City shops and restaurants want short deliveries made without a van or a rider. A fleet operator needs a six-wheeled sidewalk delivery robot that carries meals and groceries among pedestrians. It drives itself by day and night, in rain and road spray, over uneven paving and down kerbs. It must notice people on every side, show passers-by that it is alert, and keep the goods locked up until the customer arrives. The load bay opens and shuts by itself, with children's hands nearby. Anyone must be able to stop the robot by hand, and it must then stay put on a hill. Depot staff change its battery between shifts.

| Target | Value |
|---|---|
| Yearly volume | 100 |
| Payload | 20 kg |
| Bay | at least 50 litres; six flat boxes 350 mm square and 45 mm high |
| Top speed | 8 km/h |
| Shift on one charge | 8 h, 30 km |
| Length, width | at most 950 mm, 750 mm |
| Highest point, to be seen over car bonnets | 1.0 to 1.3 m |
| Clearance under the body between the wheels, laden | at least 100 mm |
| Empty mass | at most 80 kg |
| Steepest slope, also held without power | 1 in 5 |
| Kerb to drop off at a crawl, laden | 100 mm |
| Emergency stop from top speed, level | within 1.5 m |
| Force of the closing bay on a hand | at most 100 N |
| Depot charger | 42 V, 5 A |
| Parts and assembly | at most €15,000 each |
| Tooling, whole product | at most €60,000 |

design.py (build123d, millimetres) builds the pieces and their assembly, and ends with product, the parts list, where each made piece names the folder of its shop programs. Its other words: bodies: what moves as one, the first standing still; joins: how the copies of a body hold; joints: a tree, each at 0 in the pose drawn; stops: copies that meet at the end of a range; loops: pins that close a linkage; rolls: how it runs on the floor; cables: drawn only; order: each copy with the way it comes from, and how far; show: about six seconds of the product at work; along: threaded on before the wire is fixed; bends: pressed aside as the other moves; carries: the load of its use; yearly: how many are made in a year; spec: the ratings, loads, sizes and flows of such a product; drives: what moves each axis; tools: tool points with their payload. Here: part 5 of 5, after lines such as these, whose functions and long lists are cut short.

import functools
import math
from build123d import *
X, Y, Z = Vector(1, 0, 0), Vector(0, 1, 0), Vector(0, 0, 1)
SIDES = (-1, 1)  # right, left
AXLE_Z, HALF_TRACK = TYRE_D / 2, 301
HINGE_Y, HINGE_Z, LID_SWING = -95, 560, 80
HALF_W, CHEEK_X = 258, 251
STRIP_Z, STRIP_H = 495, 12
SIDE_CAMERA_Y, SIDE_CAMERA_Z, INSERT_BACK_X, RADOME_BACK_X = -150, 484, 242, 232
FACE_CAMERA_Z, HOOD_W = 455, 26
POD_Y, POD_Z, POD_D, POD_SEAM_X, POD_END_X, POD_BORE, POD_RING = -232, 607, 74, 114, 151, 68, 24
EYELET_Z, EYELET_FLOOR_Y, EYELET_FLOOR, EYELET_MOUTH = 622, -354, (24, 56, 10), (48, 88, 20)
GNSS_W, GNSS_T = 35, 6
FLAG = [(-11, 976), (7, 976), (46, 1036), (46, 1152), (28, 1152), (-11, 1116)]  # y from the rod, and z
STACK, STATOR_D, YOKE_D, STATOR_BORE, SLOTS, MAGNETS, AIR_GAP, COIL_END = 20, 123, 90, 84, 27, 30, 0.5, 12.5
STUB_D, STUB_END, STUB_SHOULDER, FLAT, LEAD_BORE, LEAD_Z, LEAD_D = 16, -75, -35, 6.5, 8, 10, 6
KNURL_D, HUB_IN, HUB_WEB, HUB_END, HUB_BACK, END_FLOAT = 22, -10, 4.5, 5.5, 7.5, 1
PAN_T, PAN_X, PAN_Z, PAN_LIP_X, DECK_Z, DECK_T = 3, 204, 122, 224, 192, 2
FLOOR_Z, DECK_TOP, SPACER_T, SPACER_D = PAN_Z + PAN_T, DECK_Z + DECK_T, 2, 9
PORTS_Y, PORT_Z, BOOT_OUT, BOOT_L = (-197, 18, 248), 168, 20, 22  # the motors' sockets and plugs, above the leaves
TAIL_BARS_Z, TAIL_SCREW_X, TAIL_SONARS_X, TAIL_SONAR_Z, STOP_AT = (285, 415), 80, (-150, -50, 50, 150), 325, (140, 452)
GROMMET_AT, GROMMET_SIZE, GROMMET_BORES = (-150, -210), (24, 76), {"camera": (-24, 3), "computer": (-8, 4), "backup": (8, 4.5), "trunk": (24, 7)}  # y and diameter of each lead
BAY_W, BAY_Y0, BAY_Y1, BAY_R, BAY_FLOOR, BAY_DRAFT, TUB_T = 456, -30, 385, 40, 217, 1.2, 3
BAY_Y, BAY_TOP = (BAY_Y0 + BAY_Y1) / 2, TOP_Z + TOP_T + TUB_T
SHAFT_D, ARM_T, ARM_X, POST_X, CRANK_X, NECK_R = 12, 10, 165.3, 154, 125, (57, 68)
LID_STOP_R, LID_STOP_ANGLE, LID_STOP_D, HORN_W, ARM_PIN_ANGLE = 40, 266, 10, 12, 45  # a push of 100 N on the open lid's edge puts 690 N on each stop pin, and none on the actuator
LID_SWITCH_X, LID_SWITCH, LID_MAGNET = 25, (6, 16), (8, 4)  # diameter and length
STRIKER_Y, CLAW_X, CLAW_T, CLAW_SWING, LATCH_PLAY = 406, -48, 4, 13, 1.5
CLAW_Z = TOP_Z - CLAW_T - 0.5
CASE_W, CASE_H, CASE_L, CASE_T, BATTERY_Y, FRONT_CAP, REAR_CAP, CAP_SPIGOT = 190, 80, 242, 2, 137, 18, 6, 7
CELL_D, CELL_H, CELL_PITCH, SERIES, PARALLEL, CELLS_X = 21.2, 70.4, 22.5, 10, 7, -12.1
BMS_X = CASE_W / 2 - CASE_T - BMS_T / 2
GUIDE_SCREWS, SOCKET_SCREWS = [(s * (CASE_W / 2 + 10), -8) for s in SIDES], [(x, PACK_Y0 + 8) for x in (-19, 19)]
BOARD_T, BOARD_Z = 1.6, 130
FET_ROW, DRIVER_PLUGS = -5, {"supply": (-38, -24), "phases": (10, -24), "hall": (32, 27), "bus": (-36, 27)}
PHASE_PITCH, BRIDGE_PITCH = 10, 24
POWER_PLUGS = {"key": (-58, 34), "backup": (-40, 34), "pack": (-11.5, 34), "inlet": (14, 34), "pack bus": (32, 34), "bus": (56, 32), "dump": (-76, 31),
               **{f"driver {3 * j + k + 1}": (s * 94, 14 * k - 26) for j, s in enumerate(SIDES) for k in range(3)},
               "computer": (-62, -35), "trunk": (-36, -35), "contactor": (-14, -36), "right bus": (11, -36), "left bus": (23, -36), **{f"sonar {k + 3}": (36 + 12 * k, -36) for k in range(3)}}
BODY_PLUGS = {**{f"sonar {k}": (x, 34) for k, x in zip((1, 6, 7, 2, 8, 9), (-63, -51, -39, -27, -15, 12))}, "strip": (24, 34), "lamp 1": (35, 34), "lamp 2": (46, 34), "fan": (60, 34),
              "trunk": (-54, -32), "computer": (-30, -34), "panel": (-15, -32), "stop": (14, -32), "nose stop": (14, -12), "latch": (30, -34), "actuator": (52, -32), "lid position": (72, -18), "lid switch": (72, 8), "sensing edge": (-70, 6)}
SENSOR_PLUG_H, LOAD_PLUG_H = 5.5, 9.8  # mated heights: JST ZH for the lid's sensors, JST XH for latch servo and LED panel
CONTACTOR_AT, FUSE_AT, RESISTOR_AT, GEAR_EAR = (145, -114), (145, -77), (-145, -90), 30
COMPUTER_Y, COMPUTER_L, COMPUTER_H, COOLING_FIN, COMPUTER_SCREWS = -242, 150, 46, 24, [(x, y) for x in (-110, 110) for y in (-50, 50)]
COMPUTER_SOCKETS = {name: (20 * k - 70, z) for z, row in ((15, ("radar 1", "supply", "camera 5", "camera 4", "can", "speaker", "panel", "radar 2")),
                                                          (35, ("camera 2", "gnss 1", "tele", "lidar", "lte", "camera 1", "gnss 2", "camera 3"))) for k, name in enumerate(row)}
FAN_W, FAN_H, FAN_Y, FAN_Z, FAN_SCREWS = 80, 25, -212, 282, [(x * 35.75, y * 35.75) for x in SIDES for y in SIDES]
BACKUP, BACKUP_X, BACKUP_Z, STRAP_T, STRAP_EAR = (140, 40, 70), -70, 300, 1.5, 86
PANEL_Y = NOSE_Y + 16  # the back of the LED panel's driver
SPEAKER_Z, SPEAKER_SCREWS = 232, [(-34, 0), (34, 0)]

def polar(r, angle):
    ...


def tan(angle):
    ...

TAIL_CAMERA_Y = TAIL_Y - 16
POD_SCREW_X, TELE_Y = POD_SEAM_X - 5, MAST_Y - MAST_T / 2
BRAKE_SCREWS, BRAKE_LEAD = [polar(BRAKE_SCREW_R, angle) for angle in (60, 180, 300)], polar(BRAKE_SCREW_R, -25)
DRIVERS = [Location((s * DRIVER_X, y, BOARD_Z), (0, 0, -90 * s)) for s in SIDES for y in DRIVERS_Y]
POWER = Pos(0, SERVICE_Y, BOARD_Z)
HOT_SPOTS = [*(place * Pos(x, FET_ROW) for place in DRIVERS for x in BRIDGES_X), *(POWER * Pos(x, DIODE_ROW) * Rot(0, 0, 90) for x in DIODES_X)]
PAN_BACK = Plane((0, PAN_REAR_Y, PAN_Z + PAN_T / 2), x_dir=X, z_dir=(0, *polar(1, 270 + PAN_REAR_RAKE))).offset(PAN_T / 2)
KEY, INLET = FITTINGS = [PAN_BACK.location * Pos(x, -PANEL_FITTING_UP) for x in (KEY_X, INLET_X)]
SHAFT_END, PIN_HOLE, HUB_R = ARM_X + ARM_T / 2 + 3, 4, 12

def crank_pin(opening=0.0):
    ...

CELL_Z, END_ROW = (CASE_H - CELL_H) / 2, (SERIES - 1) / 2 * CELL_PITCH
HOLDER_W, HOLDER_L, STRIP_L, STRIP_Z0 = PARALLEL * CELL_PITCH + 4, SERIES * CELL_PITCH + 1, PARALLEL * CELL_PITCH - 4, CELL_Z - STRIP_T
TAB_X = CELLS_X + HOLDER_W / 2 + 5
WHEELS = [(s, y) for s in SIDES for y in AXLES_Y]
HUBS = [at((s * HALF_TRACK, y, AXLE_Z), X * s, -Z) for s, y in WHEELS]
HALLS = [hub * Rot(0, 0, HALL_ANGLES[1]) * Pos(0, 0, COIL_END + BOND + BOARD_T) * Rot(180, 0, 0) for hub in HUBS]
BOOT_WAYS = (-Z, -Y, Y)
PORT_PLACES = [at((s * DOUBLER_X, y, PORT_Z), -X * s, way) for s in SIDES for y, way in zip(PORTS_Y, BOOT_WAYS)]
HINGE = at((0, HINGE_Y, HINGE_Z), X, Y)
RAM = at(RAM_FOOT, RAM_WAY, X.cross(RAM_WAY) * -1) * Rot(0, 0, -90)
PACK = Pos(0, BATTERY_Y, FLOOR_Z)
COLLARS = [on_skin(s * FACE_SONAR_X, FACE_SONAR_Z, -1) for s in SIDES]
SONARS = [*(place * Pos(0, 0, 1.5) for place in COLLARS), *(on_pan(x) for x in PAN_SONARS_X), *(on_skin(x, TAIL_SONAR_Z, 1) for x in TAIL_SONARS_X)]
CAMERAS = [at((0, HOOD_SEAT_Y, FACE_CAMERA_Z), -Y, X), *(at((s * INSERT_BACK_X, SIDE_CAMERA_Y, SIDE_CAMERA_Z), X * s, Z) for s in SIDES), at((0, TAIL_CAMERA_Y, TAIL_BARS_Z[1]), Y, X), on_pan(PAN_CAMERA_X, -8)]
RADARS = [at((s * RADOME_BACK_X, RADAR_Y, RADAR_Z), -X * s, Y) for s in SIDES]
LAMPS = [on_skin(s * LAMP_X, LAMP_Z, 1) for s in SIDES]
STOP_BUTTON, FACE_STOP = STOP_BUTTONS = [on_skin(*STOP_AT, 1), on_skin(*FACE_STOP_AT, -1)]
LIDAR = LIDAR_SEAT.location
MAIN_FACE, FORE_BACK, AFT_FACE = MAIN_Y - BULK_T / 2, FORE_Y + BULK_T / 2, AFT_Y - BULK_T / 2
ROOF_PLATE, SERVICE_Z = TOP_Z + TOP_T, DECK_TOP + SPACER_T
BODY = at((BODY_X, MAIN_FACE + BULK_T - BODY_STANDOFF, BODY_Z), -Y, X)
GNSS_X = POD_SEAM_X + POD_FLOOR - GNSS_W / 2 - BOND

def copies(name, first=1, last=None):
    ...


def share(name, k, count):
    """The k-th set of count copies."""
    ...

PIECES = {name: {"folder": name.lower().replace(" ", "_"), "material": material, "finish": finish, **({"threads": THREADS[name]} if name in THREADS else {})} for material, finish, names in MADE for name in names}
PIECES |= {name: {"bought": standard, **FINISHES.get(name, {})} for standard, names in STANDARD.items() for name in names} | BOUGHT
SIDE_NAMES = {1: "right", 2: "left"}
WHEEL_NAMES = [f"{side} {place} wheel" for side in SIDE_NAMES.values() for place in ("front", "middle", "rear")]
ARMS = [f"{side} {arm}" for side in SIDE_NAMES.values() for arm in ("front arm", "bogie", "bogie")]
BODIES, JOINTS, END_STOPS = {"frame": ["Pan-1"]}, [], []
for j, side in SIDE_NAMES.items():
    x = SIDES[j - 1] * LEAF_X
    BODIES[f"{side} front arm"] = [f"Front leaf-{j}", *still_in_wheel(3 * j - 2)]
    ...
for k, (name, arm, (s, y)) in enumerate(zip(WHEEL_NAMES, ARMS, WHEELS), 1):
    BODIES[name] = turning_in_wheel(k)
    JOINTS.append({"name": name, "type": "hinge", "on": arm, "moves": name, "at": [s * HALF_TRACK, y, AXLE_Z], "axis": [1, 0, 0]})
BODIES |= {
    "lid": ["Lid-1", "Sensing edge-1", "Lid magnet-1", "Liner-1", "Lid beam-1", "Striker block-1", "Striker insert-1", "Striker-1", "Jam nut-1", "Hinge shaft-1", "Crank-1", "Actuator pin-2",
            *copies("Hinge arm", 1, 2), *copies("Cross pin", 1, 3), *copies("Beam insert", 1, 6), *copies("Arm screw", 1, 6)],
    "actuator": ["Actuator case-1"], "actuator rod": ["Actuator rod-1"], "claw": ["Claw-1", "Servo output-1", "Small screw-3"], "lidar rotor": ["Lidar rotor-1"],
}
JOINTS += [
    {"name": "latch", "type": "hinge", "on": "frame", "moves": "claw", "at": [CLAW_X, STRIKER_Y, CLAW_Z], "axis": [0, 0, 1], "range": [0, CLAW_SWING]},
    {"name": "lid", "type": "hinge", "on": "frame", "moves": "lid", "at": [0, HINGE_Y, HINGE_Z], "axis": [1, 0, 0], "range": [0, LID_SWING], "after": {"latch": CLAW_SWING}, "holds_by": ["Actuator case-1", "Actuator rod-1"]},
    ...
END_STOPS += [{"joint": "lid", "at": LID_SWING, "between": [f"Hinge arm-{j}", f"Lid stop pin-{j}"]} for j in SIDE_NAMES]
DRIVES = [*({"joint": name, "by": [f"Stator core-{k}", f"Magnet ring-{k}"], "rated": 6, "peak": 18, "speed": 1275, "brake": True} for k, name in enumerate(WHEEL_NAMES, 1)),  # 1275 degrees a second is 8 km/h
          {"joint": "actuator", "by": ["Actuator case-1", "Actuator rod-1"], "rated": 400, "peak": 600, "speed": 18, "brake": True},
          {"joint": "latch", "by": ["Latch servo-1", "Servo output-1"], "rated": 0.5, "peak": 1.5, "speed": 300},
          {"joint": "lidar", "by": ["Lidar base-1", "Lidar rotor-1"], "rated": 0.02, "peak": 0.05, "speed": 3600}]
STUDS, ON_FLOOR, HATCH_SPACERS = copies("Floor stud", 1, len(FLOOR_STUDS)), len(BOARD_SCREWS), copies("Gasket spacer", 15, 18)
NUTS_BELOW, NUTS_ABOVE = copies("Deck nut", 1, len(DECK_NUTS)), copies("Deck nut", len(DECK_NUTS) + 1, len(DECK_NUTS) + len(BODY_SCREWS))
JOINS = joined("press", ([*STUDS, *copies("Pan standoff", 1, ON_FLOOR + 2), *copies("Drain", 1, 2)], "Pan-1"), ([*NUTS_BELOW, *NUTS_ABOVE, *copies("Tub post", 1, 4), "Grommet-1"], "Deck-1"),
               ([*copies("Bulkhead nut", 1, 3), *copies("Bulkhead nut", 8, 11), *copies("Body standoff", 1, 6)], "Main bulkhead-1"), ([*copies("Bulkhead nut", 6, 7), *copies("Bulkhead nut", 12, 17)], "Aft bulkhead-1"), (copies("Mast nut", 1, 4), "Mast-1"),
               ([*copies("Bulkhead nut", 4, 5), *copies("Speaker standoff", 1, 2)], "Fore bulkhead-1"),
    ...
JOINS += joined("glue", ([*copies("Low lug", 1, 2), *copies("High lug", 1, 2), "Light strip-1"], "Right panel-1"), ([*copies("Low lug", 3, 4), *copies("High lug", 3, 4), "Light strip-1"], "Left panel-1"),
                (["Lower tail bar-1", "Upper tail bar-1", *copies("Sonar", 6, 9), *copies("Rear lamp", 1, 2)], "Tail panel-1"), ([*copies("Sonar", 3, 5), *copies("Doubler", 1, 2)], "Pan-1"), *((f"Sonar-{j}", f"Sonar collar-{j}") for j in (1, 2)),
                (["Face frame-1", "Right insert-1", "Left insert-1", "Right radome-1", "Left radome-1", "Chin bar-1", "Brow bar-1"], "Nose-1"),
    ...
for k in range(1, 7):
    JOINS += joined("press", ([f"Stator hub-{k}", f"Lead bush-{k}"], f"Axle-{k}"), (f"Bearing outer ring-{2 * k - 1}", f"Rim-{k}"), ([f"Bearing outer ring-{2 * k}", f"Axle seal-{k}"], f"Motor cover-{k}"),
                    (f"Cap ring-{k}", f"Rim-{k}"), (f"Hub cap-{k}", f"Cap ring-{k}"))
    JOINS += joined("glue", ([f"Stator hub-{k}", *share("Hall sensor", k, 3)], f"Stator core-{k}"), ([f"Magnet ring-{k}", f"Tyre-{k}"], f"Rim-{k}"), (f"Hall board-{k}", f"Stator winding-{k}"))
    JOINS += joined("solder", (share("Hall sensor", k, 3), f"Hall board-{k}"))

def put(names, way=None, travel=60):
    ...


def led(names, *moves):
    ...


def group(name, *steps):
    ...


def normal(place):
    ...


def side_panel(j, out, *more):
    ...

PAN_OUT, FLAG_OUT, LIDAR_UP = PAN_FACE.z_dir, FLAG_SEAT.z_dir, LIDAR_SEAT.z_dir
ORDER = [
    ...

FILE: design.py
    put(copies("Sonar", 3, 5), PAN_OUT), put("Camera-5", -PAN_OUT, 40), put(copies("Board screw", ON_FLOOR + 1, ON_FLOOR + 2), -PAN_OUT, 30),
    put(["Key switch-1", "Charge inlet-1"], PAN_BACK.z_dir), put(copies("Panel nut", 1, 2), -PAN_BACK.z_dir),
    put(copies("Thermal pad", 1, len(HOT_SPOTS)), Z, 90), put([*copies("Driver board", 1, 6), "Power board-1"], Z, 90), put(copies("Board screw", 1, ON_FLOOR), Z, 90),
    put(["Contactor-1", "Main fuse-1", "Dump resistor-1", "Battery plug-1", *copies("Battery guide", 1, 2)], Z, 90), put(copies("Floor nut", 1, len(STUDS)), Z, 90), put(copies("Socket screw", 1, 2), -Z),
    group("coaming", put("Coaming-1"), put(copies("Hatch insert", 1, 4), Z)),
    group("deck", put("Deck-1"), put([*NUTS_BELOW, *copies("Tub post", 1, 4)], -Z), put("Pan gasket-1", -Z), put(copies("Gasket spacer", 1, 8), -Z), put([*NUTS_ABOVE, "Grommet-1", "Cover gasket-1", *copies("Tub bed", 1, 2)], Z),
          put("@coaming", Z), put(copies("Coaming screw", 1, 4), -Z)),
    put("@deck", Z), put(copies("Body screw", 1, 6), -Z, 80),
    # The four leads that leave the pan are laid in the grommet and plugged in below, and the cover goes on; their upper ends have plugs too
    put(copies("Gasket spacer", 9, 14), Z), put("Service cover-1", Z), put(copies("Service screw", 1, 6), Z),
    put("Computer-1", Z), put("Air duct-1", Z, 90), put(copies("Deck screw", 8, 13), Z), put("Fan-1", Z), put(copies("Fan screw", 1, 4), Z),
    group("main bulkhead", put("Main bulkhead-1"), put(copies("Bulkhead nut", 1, 3), -Z, 20), put([*copies("Bulkhead nut", 8, 11), *copies("Body standoff", 1, 6)], Y),
          put(["Backup battery-1", "Actuator foot-1", "Body board-1"], -Y), put("Backup strap-1", -Y), put([*copies("Bulkhead screw", 1, 4), *copies("Small screw", 4, 9)], -Y),
          put(["Actuator case-1", "Actuator rod-1"], -Y, 100), put("Actuator pin-1", -X), put("Jam nut-2", X, 20)),
    group("fore bulkhead", put("Fore bulkhead-1"), put(copies("Bulkhead nut", 4, 5), -Z, 20), put(copies("Speaker standoff", 1, 2), -Y), put("Speaker-1", Y), put(copies("Small screw", 1, 2), Y)),
    group("aft bulkhead", put("Aft bulkhead-1"), put(copies("Bulkhead nut", 6, 7), -Z, 20), put(copies("Bulkhead nut", 12, 17), -Y)),
    put(["@main bulkhead", "@fore bulkhead", "@aft bulkhead"], Z), put(copies("Deck screw", 1, 7), Z),
    group("flag hub", put("Flag hub-1"), put(copies("Flag insert", 1, 2), -FLAG_OUT)),
    *side_panel(1, -X, put("@flag hub", FLAG_OUT), put("Flag plate-1", -FLAG_OUT), put(copies("Flag screw", 1, 2), -FLAG_OUT)), *side_panel(2, X),
    put("Top plate-1", Z, 100), put(copies("Top screw", 1, 11), Z), put(["Light strip-1", "LTE antenna-1", "Lid switch-1"], Z),
    group("module", put([*copies("Cell holder", 1, 2), *copies("Cell", 1, SERIES * PARALLEL), *copies("Bus strip", 1, 9), *copies("End strip", 1, 2), *copies("Cell insulator", 1, 2)]), put(share("Cell pad", 1, 2), -Z), put(share("Cell pad", 2, 2), Z)),
    group("battery", put("Battery case-1"), put("@module", Y, 260), put("Battery management board-1", -Y, 200),
          put("Battery rear cap-1", Y), put("Battery front cap-1", -Y), put(copies("Case screw", 1, 4), Z), put("Battery handle-1", Z), put(copies("Handle screw", 1, 4), Z), put("Battery socket-1", -Z)),
    group("hatch", put("Hatch-1"), put(["Hatch gasket-1", *copies("Hatch rib", 1, 2), *HATCH_SPACERS], -Z), put(copies("Battery pad", 1, 4), -Z)),
    put("Tub-1", Z, 320), put([*copies("Tub screw", 1, 4), *copies("Bay drain", 1, 2)], Z, 320), put("Lid seal-1", Z), put("@battery", Z, 420), put("@hatch", Z, 320), put(copies("Hatch screw", 1, 4), Z, 320),
    group("lid beam", put("Lid beam-1"), put(share("Beam insert", 1, 3), -X), put(share("Beam insert", 2, 3), X)),
    group("striker block", put("Striker block-1"), put(["Striker insert-1", "Lid magnet-1"], -Z)), group("striker", put("Striker-1"), put("Jam nut-1", Z)),
    *(group(f"post {j}", put(f"Hinge post-{j}"), put([f"Hinge bush-{j}", f"Lid stop pin-{j}"], out)) for j, out in ((1, -X), (2, X))),
    group("lid skin", put("Lid-1"), put("Sensing edge-1", -Z, 90)),
    group("lid", put("Hinge shaft-1"), put("Crank-1", X, 80), put("Cross pin-3", Z),
          *(step for j, out in ((1, -X), (2, X)) for step in (put(f"@post {j}", out), put(f"Hinge arm-{j}", out), put(f"Cross pin-{j}", (0, *polar(1, ARM_PIN_ANGLE))))),
          put("@lid beam", Z), put(share("Arm screw", 1, 3), -X), put(share("Arm screw", 2, 3), X), put("@lid skin", Z, 100), put("@striker block", -Y, 40), put("Liner-1", -Z, 80), put("@striker", -Z)),
    put("@lid", Z, 120), put(copies("Post screw", 1, 4), -Z, 30), put("Actuator pin-2", -X, 30),
    group("latch", put(["Latch servo-1", "Servo output-1"]), put("Claw-1", Z), put("Small screw-3", Z)),
    led(["@latch"], -Z * 1.3, Y * 60), put(copies("Servo screw", 1, 2), Y),
    group("tail", put("Tail panel-1"), put(["Lower tail bar-1", "Upper tail bar-1"], -Y), put("Camera-4", -Y), put(copies("Sensor screw", 7, 8), -Y),
          *(put(f"Sonar-{k}", normal(SONARS[k - 1])) for k in range(6, 10)), *(put(f"Rear lamp-{j}", normal(LAMPS[j - 1])) for j in (1, 2)),
          put("Stop button-1", normal(STOP_BUTTON)), put("Stop button nut-1", -normal(STOP_BUTTON))),
    put("@tail", Y), put(copies("Tail screw", 1, 4), Y),
    group("cowl", put("Cowl-1"), put("Cowl bridge-1", -Z), put(copies("Cowl insert", 1, 2), -Z), put("Gutter-1", -Z, 90)), led(["@cowl"], -Y * 4, Z * 100), led(copies("Cowl screw", 1, 2), -Z * 30, -Y * 70, -X * 400),
    group("mast", put("Mast-1"), put(copies("Mast nut", 1, 4), Z, 20), put("Tele camera-1", -Y), put(copies("Tele screw", 1, 2), Y)),
    *(group(f"pod {j}", put(f"Pod cap-{j}"), put(f"GNSS antenna-{j}", -out)) for j, out in ((1, -X), (2, X))),
    group("turret", put("Turret-1"), put("Tele window-1", -Y), put("@pod 1", -X), put("@pod 2", X), put(copies("Pod screw", 1, 2), Y), put("Saddle-1", -Z), put("Saddle seal-1", -Z, 100), put("Cowl seal-1", Y), put("@mast", -Z, 220),
          put("Lidar gasket-1", LIDAR_UP), put(["Lidar base-1", "Lidar rotor-1", "Lidar window-1", "Lidar cap-1"], LIDAR_UP), led(copies("Lidar screw", 1, 4), -LIDAR_UP * 30, -Z * 220)),
    put("@turret", Z, 120), put(copies("Mast screw", 1, 4), -Z, 30),
    group("face", put("Face window-1"), put("Camera hood-1", Y), put("Camera-1", Y), put(copies("Sensor screw", 1, 2), Y),
          *(put(f"{name}-{j}", normal(COLLARS[j - 1])) for j in (1, 2) for name in ("Sonar collar", "Sonar")),
          put("Stop button-2", normal(FACE_STOP)), put("Stop button nut-2", -normal(FACE_STOP))),
    group("nose", put("Nose-1"), put("Face frame-1", Y, 320), put("@face", -Y), put(["LED panel-1", *copies("Eye lenses", 1, 2)], -Y), put(["Chin bar-1", "Brow bar-1"], Y, 60),
          *(step for j, out in ((1, -X), (2, X)) for step in (put([f"{SIDE_NAMES[j].title()} {name}-1" for name in ("insert", "radome")], -out), put([f"Camera-{j + 1}", f"Radar-{j}"], -out),
                                                              put([*share("Sensor screw", j + 1, 2), *share("Sensor screw", j + 4, 2)], -out))), put(copies("Nose insert", 1, 6), -Z)),
    put("@nose", -Y, 320), put(copies("Nose screw", 1, 4), -Z, 30), put(copies("Brow screw", 1, 2), -Z, 330),
    put("Flag foot-1", Z), put("Flag rod-1", Z), put("Flag-1", Z, 80),
]

# ---- Cables
def cable(d, *corners, finish="black rubber"):
    """Straight runs with bends of three and a half diameters. A corner is a point on the frame, or (body, point)."""
    bodies, points = zip(*((c[0], Vector(c[1])) if isinstance(c, tuple) and isinstance(c[0], str) else ("frame", Vector(c)) for c in corners))
    runs = [b - a for a, b in zip(points, points[1:])]
    want = [0, *(3.5 * d * tan(a.get_angle(b) / 2) for a, b in zip(runs, runs[1:])), 0]
    fit = [min(1, run.length / (a + b + 0.2)) for run, a, b in zip(runs, want, want[1:])]
    stations = [(bodies[0], points[0], runs[0])]
    for k in range(1, len(runs)):
        reach = want[k] * min(fit[k - 1], fit[k])
        stations += [(bodies[k], points[k] + run.normalized() * reach * s, run) for s, run in zip(SIDES, runs[k - 1:k + 1])]
    stations.append((bodies[-1], points[-1], runs[-1]))
    return {"d": d, "finish": finish, "through": [[body, [round(v, 1) for v in p], [round(v, 3) for v in way.normalized()]] for body, p, way in stations]}


def spot(place, x=0.0, y=0.0, z=0.0):
    return (place * Pos(x, y, z)).position


def down_to(place, plug, z, height=8):
    """Along at height z, then down into a board's plug."""
    top = spot(place, *plug, BOARD_T + height)
    return (top.X, top.Y, z), top


def power(name, z=178, height=8):
    return down_to(POWER, POWER_PLUGS[name], z, height)


def body(name, out=36, height=8):
    """Straight into a plug of the body board."""
    return spot(BODY, *BODY_PLUGS[name], out), spot(BODY, *BODY_PLUGS[name], BOARD_T + height)


def socket(name, z=320):
    """Down from height z into one of the computer's sockets."""
    (x, up), y = COMPUTER_SOCKETS[name], COMPUTER_Y + COMPUTER_L / 2 + 6
    out = 18 if up > 20 else 30
    return (x, y + out, z), (x, y + out, DECK_TOP + up), (x, y, DECK_TOP + up)


def riser(name, z, low):
    """Down through the deck's grommet."""
    x, y = GROMMET_AT[0], GROMMET_AT[1] + GROMMET_BORES[name][0]
    return (x, y, z), (x, y, low)


def from_tail(side, lane):
    """From the tail's corner, forward under the tub's edge, round the main bulkhead and up before it."""
    edge, z = side * (208.5 + 3.2 * (lane % 3)), 204.5 + 3.2 * (lane // 3)
    up = [(-178 - 3 * lane, -92, 250), (-178 - 3 * lane, -92, 380)] if side < 0 else [(150, -92 - 3 * lane, 232), (34 + 3 * lane, -92, 262), (34 + 3 * lane, -92, 365)]
    return (side * (122 + 4 * lane), 394, 250), (side * (122 + 4 * lane), 391, z), (edge, 330, z), (edge, -62, z), *up


RED = "#b82018 rubber"
# Rails: pack 36 V, through its own 80 A fuse. Drive bus 36 V 54 A, through the 60 A fuse and the contactor, which closes once a relay and 6.8 ohm have charged the bus to within 2 V.
# Until then the bus feeds only the six idle drivers, 0.13 A, and settles 0.9 V under the pack in 0.1 s.
# Logic 24 to 42 V 7 A, from the pack (10 A fuse), the drive bus or the backup, through Schottky diodes and the key switch; from it 12 V 5 A on the power board, and 5 V 2 A on the body board.
# The 12 V gives 2.5 A, and 4.5 A while the lid lifts. Each branch has a fast fuse in a holder: sonars 0.5 A twice, lights and fan 1.5 A, LED panel 1.5 A, contactor 1 A, lid and latch 3 A.
# Charge inlet: 42 V 5 A, through a diode to the pack's side of the logic; it charges the pack, and runs lid and latch when both batteries are flat.
# The backup lies below the empty pack's voltage, so it gives only while the pack is out; the pack charges it through a 1 A fuse, ahead of the contactor.
# The power board measures pack, backup and bus, has the pack's charge and temperature over CAN, and switches the dump resistor (20 A) across the bus above 45 V.
# Each wheel's motor (6 A, 20 A peak, cores of 1.5 mm2), Hall board and brake: its own driver, by one cable through socket, plug and axle. A driver draws 9 A at most, so the peak torque holds up to 3 km/h.
# Drivers: drive bus through a 15 A blade fuse each, and CAN and the safe signal, from the power board. Each chops its brake's 24 V (0.6 A, held at 0.2 A) from the drive bus, through a 1 A fuse.
# Stop buttons, in series: one channel feeds the contactor's and the precharge relay's coils; the other feeds lid actuator and latch servo, and is the safe signal that holds a switch in series with each brake's coil.
# Body board, by the trunk from the power board: lid actuator with its potentiometer, sensing edge, lid switch, latch servo, stop buttons, strip, lamps, fan, LED panel and six sonars.
# The actuator has 2 A to open, and 0.5 A (100 N) to close until the lid switch finds the gap under 4 mm. It turns back at that limit, or when the sensing edge is pressed or its lead is broken.
# With a stop button pressed, a pull of 60 N at its rear edge lifts the unlatched lid through the actuator's clutch.
# Sonars: a plug each, on a LIN bus; the pan's three on the power board.
# The plugs of stop buttons, sensing edge, trunk, contactor and the drivers' buses are keyed to enter no other kind of socket; the others are labelled.
# Computer: the logic rail, through a 7 A fuse, and CAN from the body board. Lidar, cameras, radars, antennas, speaker and the LED panel's data: a socket each, which also feeds them; 92 W in all.
CABLES = []
for k, ((s, y), hub, arm, driver, port, hall) in enumerate(zip(WHEELS, HUBS, ARMS, DRIVERS, PORT_PLACES, HALLS)):
    row, boot, x = k % 3, spot(port, BOOT_L, 0, -BOOT_OUT), s * (PAN_X + 3.5)
    way = BOOT_WAYS[row].Y
    loop = [(arm, (x, y + 40, AXLE_Z - 6)), (boot.X, boot.Y + 4, AXLE_Z - 8)] if row == 0 else [(arm, (x, y + way * 46, AXLE_Z)), (boot.X, y + way * 30, PORT_Z)]
    CABLES += [cable(LEAD_D, (arm, spot(hub, z=LEAD_Z)), (arm, (x, y, AXLE_Z)), *loop, boot),
               cable(3, spot(port, z=18) - Z * 4, spot(port, z=30) - Z * 4, *down_to(driver, DRIVER_PLUGS["hall"], PORT_Z - 4)),
               cable(2, *((arm, p) for p in (spot(hub, 2, 1.4, LEAD_Z), spot(hub, 22, 1.4, LEAD_Z), spot(hub, 8, 19, LEAD_Z), spot(hall, 22, 0, 3.2), spot(hall, 30, 0, 3.2)))),
               cable(1.2, *((arm, spot(hub, *p)) for p in ((2, -2, LEAD_Z - 1), (17, -2, LEAD_Z - 1), (*BRAKE_LEAD, LEAD_Z - 1), (*BRAKE_LEAD, HUB_WEB))))]
    for n in (-1, 0, 1):
        (px, py), top = DRIVER_PLUGS["phases"], COIL_END - 1.2
        CABLES += [cable(2, spot(port, z=18) + Y * 3 * n, spot(port, z=36) + Y * 3 * n, *down_to(driver, (px + n * PHASE_PITCH, py), 178, 26), finish=RED),
                   cable(2, *((arm, spot(hub, *p)) for p in ((2, 0.8 * n - 0.6, LEAD_Z + 1 - abs(n)), (20, 0.8 * n - 0.6, LEAD_Z + 1 - abs(n)), (*polar(34, 20 * n), top), (*polar(YOKE_D / 2 - 1.2, 20 * n), top))), finish=RED)]
    lane, z = s * (CASE_W / 2 + 5), 170 + 6 * row
    CABLES.append(cable(4.5, *power(f"driver {k + 1}", z, 11)[::-1], *([(lane, -40, z), (lane, spot(driver, *DRIVER_PLUGS["supply"]).Y - 30, z)] if row else []), *down_to(driver, DRIVER_PLUGS["supply"], z, 11), finish=RED))
    before = down_to(DRIVERS[k - 1], DRIVER_PLUGS["bus"], 185) if row else power(f"{SIDE_NAMES[k // 3 + 1]} bus", 172)
    CABLES.append(cable(3, *before[::-1], *down_to(driver, DRIVER_PLUGS["bus"], 185 if row else 172)))
(cx, cy), (fx, fy), (rx, ry), PLUG_Y = CONTACTOR_AT, FUSE_AT, RESISTOR_AT, SOCKET_SCREWS[0][1] - 7
CABLES += [
    cable(6, (9, PLUG_Y, 139), (9, -26, 139), (70, -30, 176), (fx - 14, fy + 6, 176), (fx - 14, fy + 6, FLOOR_Z + 24), finish=RED),
    cable(6, (fx + 12, fy + 6, FLOOR_Z + 24), (fx + 12, fy + 6, 170), (cx + 12, cy + 4, 170), finish=RED),
    cable(6, (cx - 16, cy, 169), (cx - 45, cy, 169), *power("bus", 178, 16), finish=RED),
    cable(6, (-9, PLUG_Y, 139), (-9, -26, 139), (14, -44, 178), *power("bus", 178, 16)),
    cable(4, (fx, fy - 8, FLOOR_Z + 24), (fx, fy - 8, 184), *power("pack", 184, 11), finish=RED),
    cable(3, (0, PLUG_Y, 134), (0, -22, 134), (10, -36, 166), *power("pack bus", 166)),
    cable(2.5, (cx - 22, cy - 10, 158), (cx - 45, cy - 10, 166), *power("contactor", 166)),
    cable(4.5, (rx + 24, ry + 12, 142), (rx + 44, ry + 12, 142), (rx + 44, ry + 16, 172), *power("dump", 172, 11), finish=RED),

    *(cable(4, spot(place, z=-26), spot(place, z=-40), (x, 240, 184), (x, -20, 184), *power(name, 184, 11), finish=RED) for place, name, x in ((KEY, "key", -128), (INLET, "inlet", -122))),
    cable(4.5, (BACKUP_X - 40, MAIN_FACE - 28, BACKUP_Z - BACKUP[2] / 2), (BACKUP_X - 40, MAIN_FACE - 28, 232), *riser("backup", 232, 172), *power("backup", 172, 11), finish=RED),
    cable(4, *socket("supply", 250)[::-1], (-125, -125, 250), *riser("computer", 240, 176), *power("computer", 176, 11), finish=RED),
    cable(7, *body("trunk", 50, 11)[::-1], (-150, -120, 300), *riser("trunk", 240, 166), *power("trunk", 166, 11), finish=RED),
    cable(3, spot(CAMERAS[4], z=-17), spot(CAMERAS[4], z=-34), (20, -232, 180), *riser("camera", 246, 180)[::-1], (-125, -130, 256), *socket("camera 5", 256)),
    cable(3, *body("computer")[::-1], *socket("can", 360)),
    cable(3.5, ("actuator", spot(RAM, -32, 0, 16)), ("actuator", spot(RAM, -32, 0, -20)), (50, -92, 325), (20, -92, 370), *body("actuator", 46, 11)),
    cable(2.5, ("actuator", spot(RAM, -24, 0, 16)), ("actuator", spot(RAM, -24, 0, -28)), (48, -98, 317), (14, -98, 368), *body("lid position", 52, SENSOR_PLUG_H)),
    cable(2.5, (LID_SWITCH_X, STRIKER_Y, ROOF_PLATE - LID_SWITCH[1]), (LID_SWITCH_X, STRIKER_Y, 438), (112, 404, 436), *from_tail(1, 1), *body("lid switch", 46, SENSOR_PLUG_H)),
    cable(2.5, *(("lid", spot(HINGE, *polar(sum(NECK_R) / 2 - 1, angle), -ARM_X - 6.5)) for angle in (14, -8, -30, -52, -74)), ("lid", spot(HINGE, *polar(16, -74), -ARM_X - 6.5)),  # tied along the arm; it twists on the hinge's axis
          ("lid", spot(HINGE, z=-SHAFT_END - 10)), spot(HINGE, z=-SHAFT_END - 45), (-222, -121, 530), (-222, -121, 440), *body("sensing edge", 52, SENSOR_PLUG_H)),
    cable(3, (20, PANEL_Y, 390), (20, -330, 390), *body("panel", 60, LOAD_PLUG_H), finish=RED),
    cable(3, (40, PANEL_Y, 390), (40, -330, 390), *socket("panel", 340)),
    cable(2, (FAN_W / 2 - 0.5, FAN_Y, FAN_Z + 12), (FAN_W / 2 + 14, FAN_Y, FAN_Z + 12), (30, -120, 430), *body("fan")),
    cable(3, (0, FORE_BACK + 21, SPEAKER_Z + 17), (0, FORE_BACK + 21, 325), *socket("speaker", 325)),
    cable(5, spot(LIDAR), spot(LIDAR, z=-35), (19, -306, 648), (19, -306, 560), (10, -306, 520), (10, -306, 440), *socket("lidar", 345)),
    cable(3, (0, TELE_Y - 12, EYELET_Z - 13), (0, TELE_Y - 18, 560), (-8, -300, 520), (-8, -300, 440), *socket("tele", 345)),
    cable(2.8, (0, -141, ROOF_PLATE + 5), (0, -160, ROOF_PLATE + 5), (0, -160, 420), *socket("lte", 360)),
    cable(3, spot(CAMERAS[0], z=-17), (0, -335, FACE_CAMERA_Z - 20), *socket("camera 1", 335)),
    cable(3, (0, TAIL_CAMERA_Y - 9, TAIL_BARS_Z[1] - 11), (0, 406, 380), (-115, 404, 365), *from_tail(-1, 0)[:-1], *socket("camera 4", 250)),
    cable(3, (CLAW_X, STRIKER_Y, CLAW_Z - 38), (CLAW_X, STRIKER_Y, 435), (-120, 404, 436), *from_tail(-1, 1), *body("latch", 46, LOAD_PLUG_H)),
    cable(3, spot(STOP_BUTTON, 0, -9, -20), spot(STOP_BUTTON, 0, -30, -20), *from_tail(1, 0), *body("stop", 46, 11), finish=RED),
    cable(3, spot(FACE_STOP, 0, -9, -20), spot(FACE_STOP, 0, -30, -20), (165, -340, 405), *body("nose stop", 60, 11), finish=RED),
    cable(2.5, (-HALF_W + 7.6, -116, STRIP_Z + 4), (-238, -116, STRIP_Z + 4), (-225, -116, 470), *body("strip", 56)),
]
for j, s in enumerate(SIDES):
    CABLES += [cable(2.8, (s * (GNSS_X - GNSS_W / 2), POD_Y, POD_Z), (s * 20, POD_Y - 4, POD_Z), (s * 20, POD_Y - 6, 525), (s * 8, -168, 525), (s * 8, -168, 440), *socket(f"gnss {j + 1}", 360)),
               cable(3, spot(CAMERAS[j + 1], z=-17), spot(CAMERAS[j + 1], z=-40), (s * 170, SIDE_CAMERA_Y, 400), *socket(f"camera {j + 2}", 300)),
               cable(3.5, spot(RADARS[j], z=8), spot(RADARS[j], z=60), (s * 120, -125, 262), *socket(f"radar {j + 1}", 262)),
               cable(2.5, spot(SONARS[j], z=-22), spot(SONARS[j], z=-50), (s * 60 - 40, -170, 440), *body(f"sonar {j + 1}", 60)),
               cable(2.5, spot(LAMPS[j], 0, -9.5, -12), spot(LAMPS[j], 0, -24, -12), (s * 128, 400, 345), *from_tail(s, 2), *body(f"lamp {j + 1}", 46))]
for k, x in enumerate(TAIL_SONARS_X):
    s, sonar = (1 if x > 0 else -1), SONARS[5 + k]
    lane = 3 + (abs(x) > 100)
    CABLES.append(cable(2.5, spot(sonar, 0, -4, -19), spot(sonar, 0, -21, -19), *([(s * 112, 404, 304)] if lane == 3 else []), *from_tail(s, lane), *body(f"sonar {k + 6}", 46)))
UNDER_TAB = CELL_Z + CELL_H - 1
CABLES += [cable(2, *(spot(PACK, *p) for p in points), finish=finish) for finish, points in (  # the battery's sleeved flat braids, its balance and thermistor lead, and its CAN and pilot lead
    ("black rubber", [(TAB_X - 3, END_ROW, UNDER_TAB), (BMS_X, END_ROW, UNDER_TAB - 4), (BMS_X, 85, 50), (BMS_X, 60, 50)]),
    ("black rubber", [(BMS_X, -90, 28), (BMS_X - 2, -116, 28), (-2, -116, 27), (-2, -124, 27)]),
    (RED, [(TAB_X - 3, -END_ROW, UNDER_TAB), (BMS_X - 2, -END_ROW, UNDER_TAB - 6), (BMS_X, -102, 56), (BMS_X, -90, 56)]),
    (RED, [(BMS_X, -90, 36), (BMS_X - 4, -117, 36), (2, -117, 33), (2, -124, 33)]),
    ("white plastic", [(CELLS_X + HOLDER_W / 2, 20, 71), (BMS_X, 10, 75), (BMS_X, -10, 69)]),
    ("white plastic", [(BMS_X, -90, 44), (BMS_X - 6, -118, 44), (-3, -117, 32), (-3, -124, 32)]))]
CABLES += [cable(2.5, spot(sonar, z=-22), spot(sonar, z=-36), (spot(sonar).X * 0.5, -252, 176), *power(f"sonar {k}", 176)) for k, sonar in enumerate(SONARS[2:5], 3)]

product = {
    "name": "Six-wheeled sidewalk delivery robot",
    "yearly": 100,
    "pieces": PIECES,
    "bodies": BODIES,
    "joins": JOINS,
    "joints": JOINTS,
    "stops": END_STOPS,
    "bends": [[f"Bump stop-{3 * j - 2}", f"Front leaf-{j}"] for j in SIDE_NAMES],
    "loops": [{"between": ["actuator rod", "lid"], "at": list(crank_pin()), "axis": [1, 0, 0]}],
    "drives": DRIVES,
    "rolls": {"along": [0, -1, 0], "wheels": [[name, f"Tyre-{k}"] for k, name in enumerate(WHEEL_NAMES, 1)]},
    "tools": [{"on": "Tub-1", "at": [0, BAY_Y, BAY_FLOOR], "payload_kg": 20}],
    "carries": [{"on": ["Tub-1"], "newtons": 200}],
    "cables": CABLES,
    "order": ORDER,
    "show": [{"light": True, "seconds": 0.2}, {"move": {"roll": 700, "lidar": 720}, "seconds": 2},
             {"move": {"latch": CLAW_SWING, "lidar": 840}, "seconds": 0.3}, {"move": {"lid": LID_SWING, "lidar": 1440}, "seconds": 1.5},
             {"move": {"lid": 0, "lidar": 2040}, "seconds": 1.5}, {"move": {"latch": 0, "lidar": 2160}, "seconds": 0.3}],
    "spec": {"size": [None, None, FLAG[3][1]], "grams": 70000, "volts": 36, "watts": 164, "run_hours": 8},
}
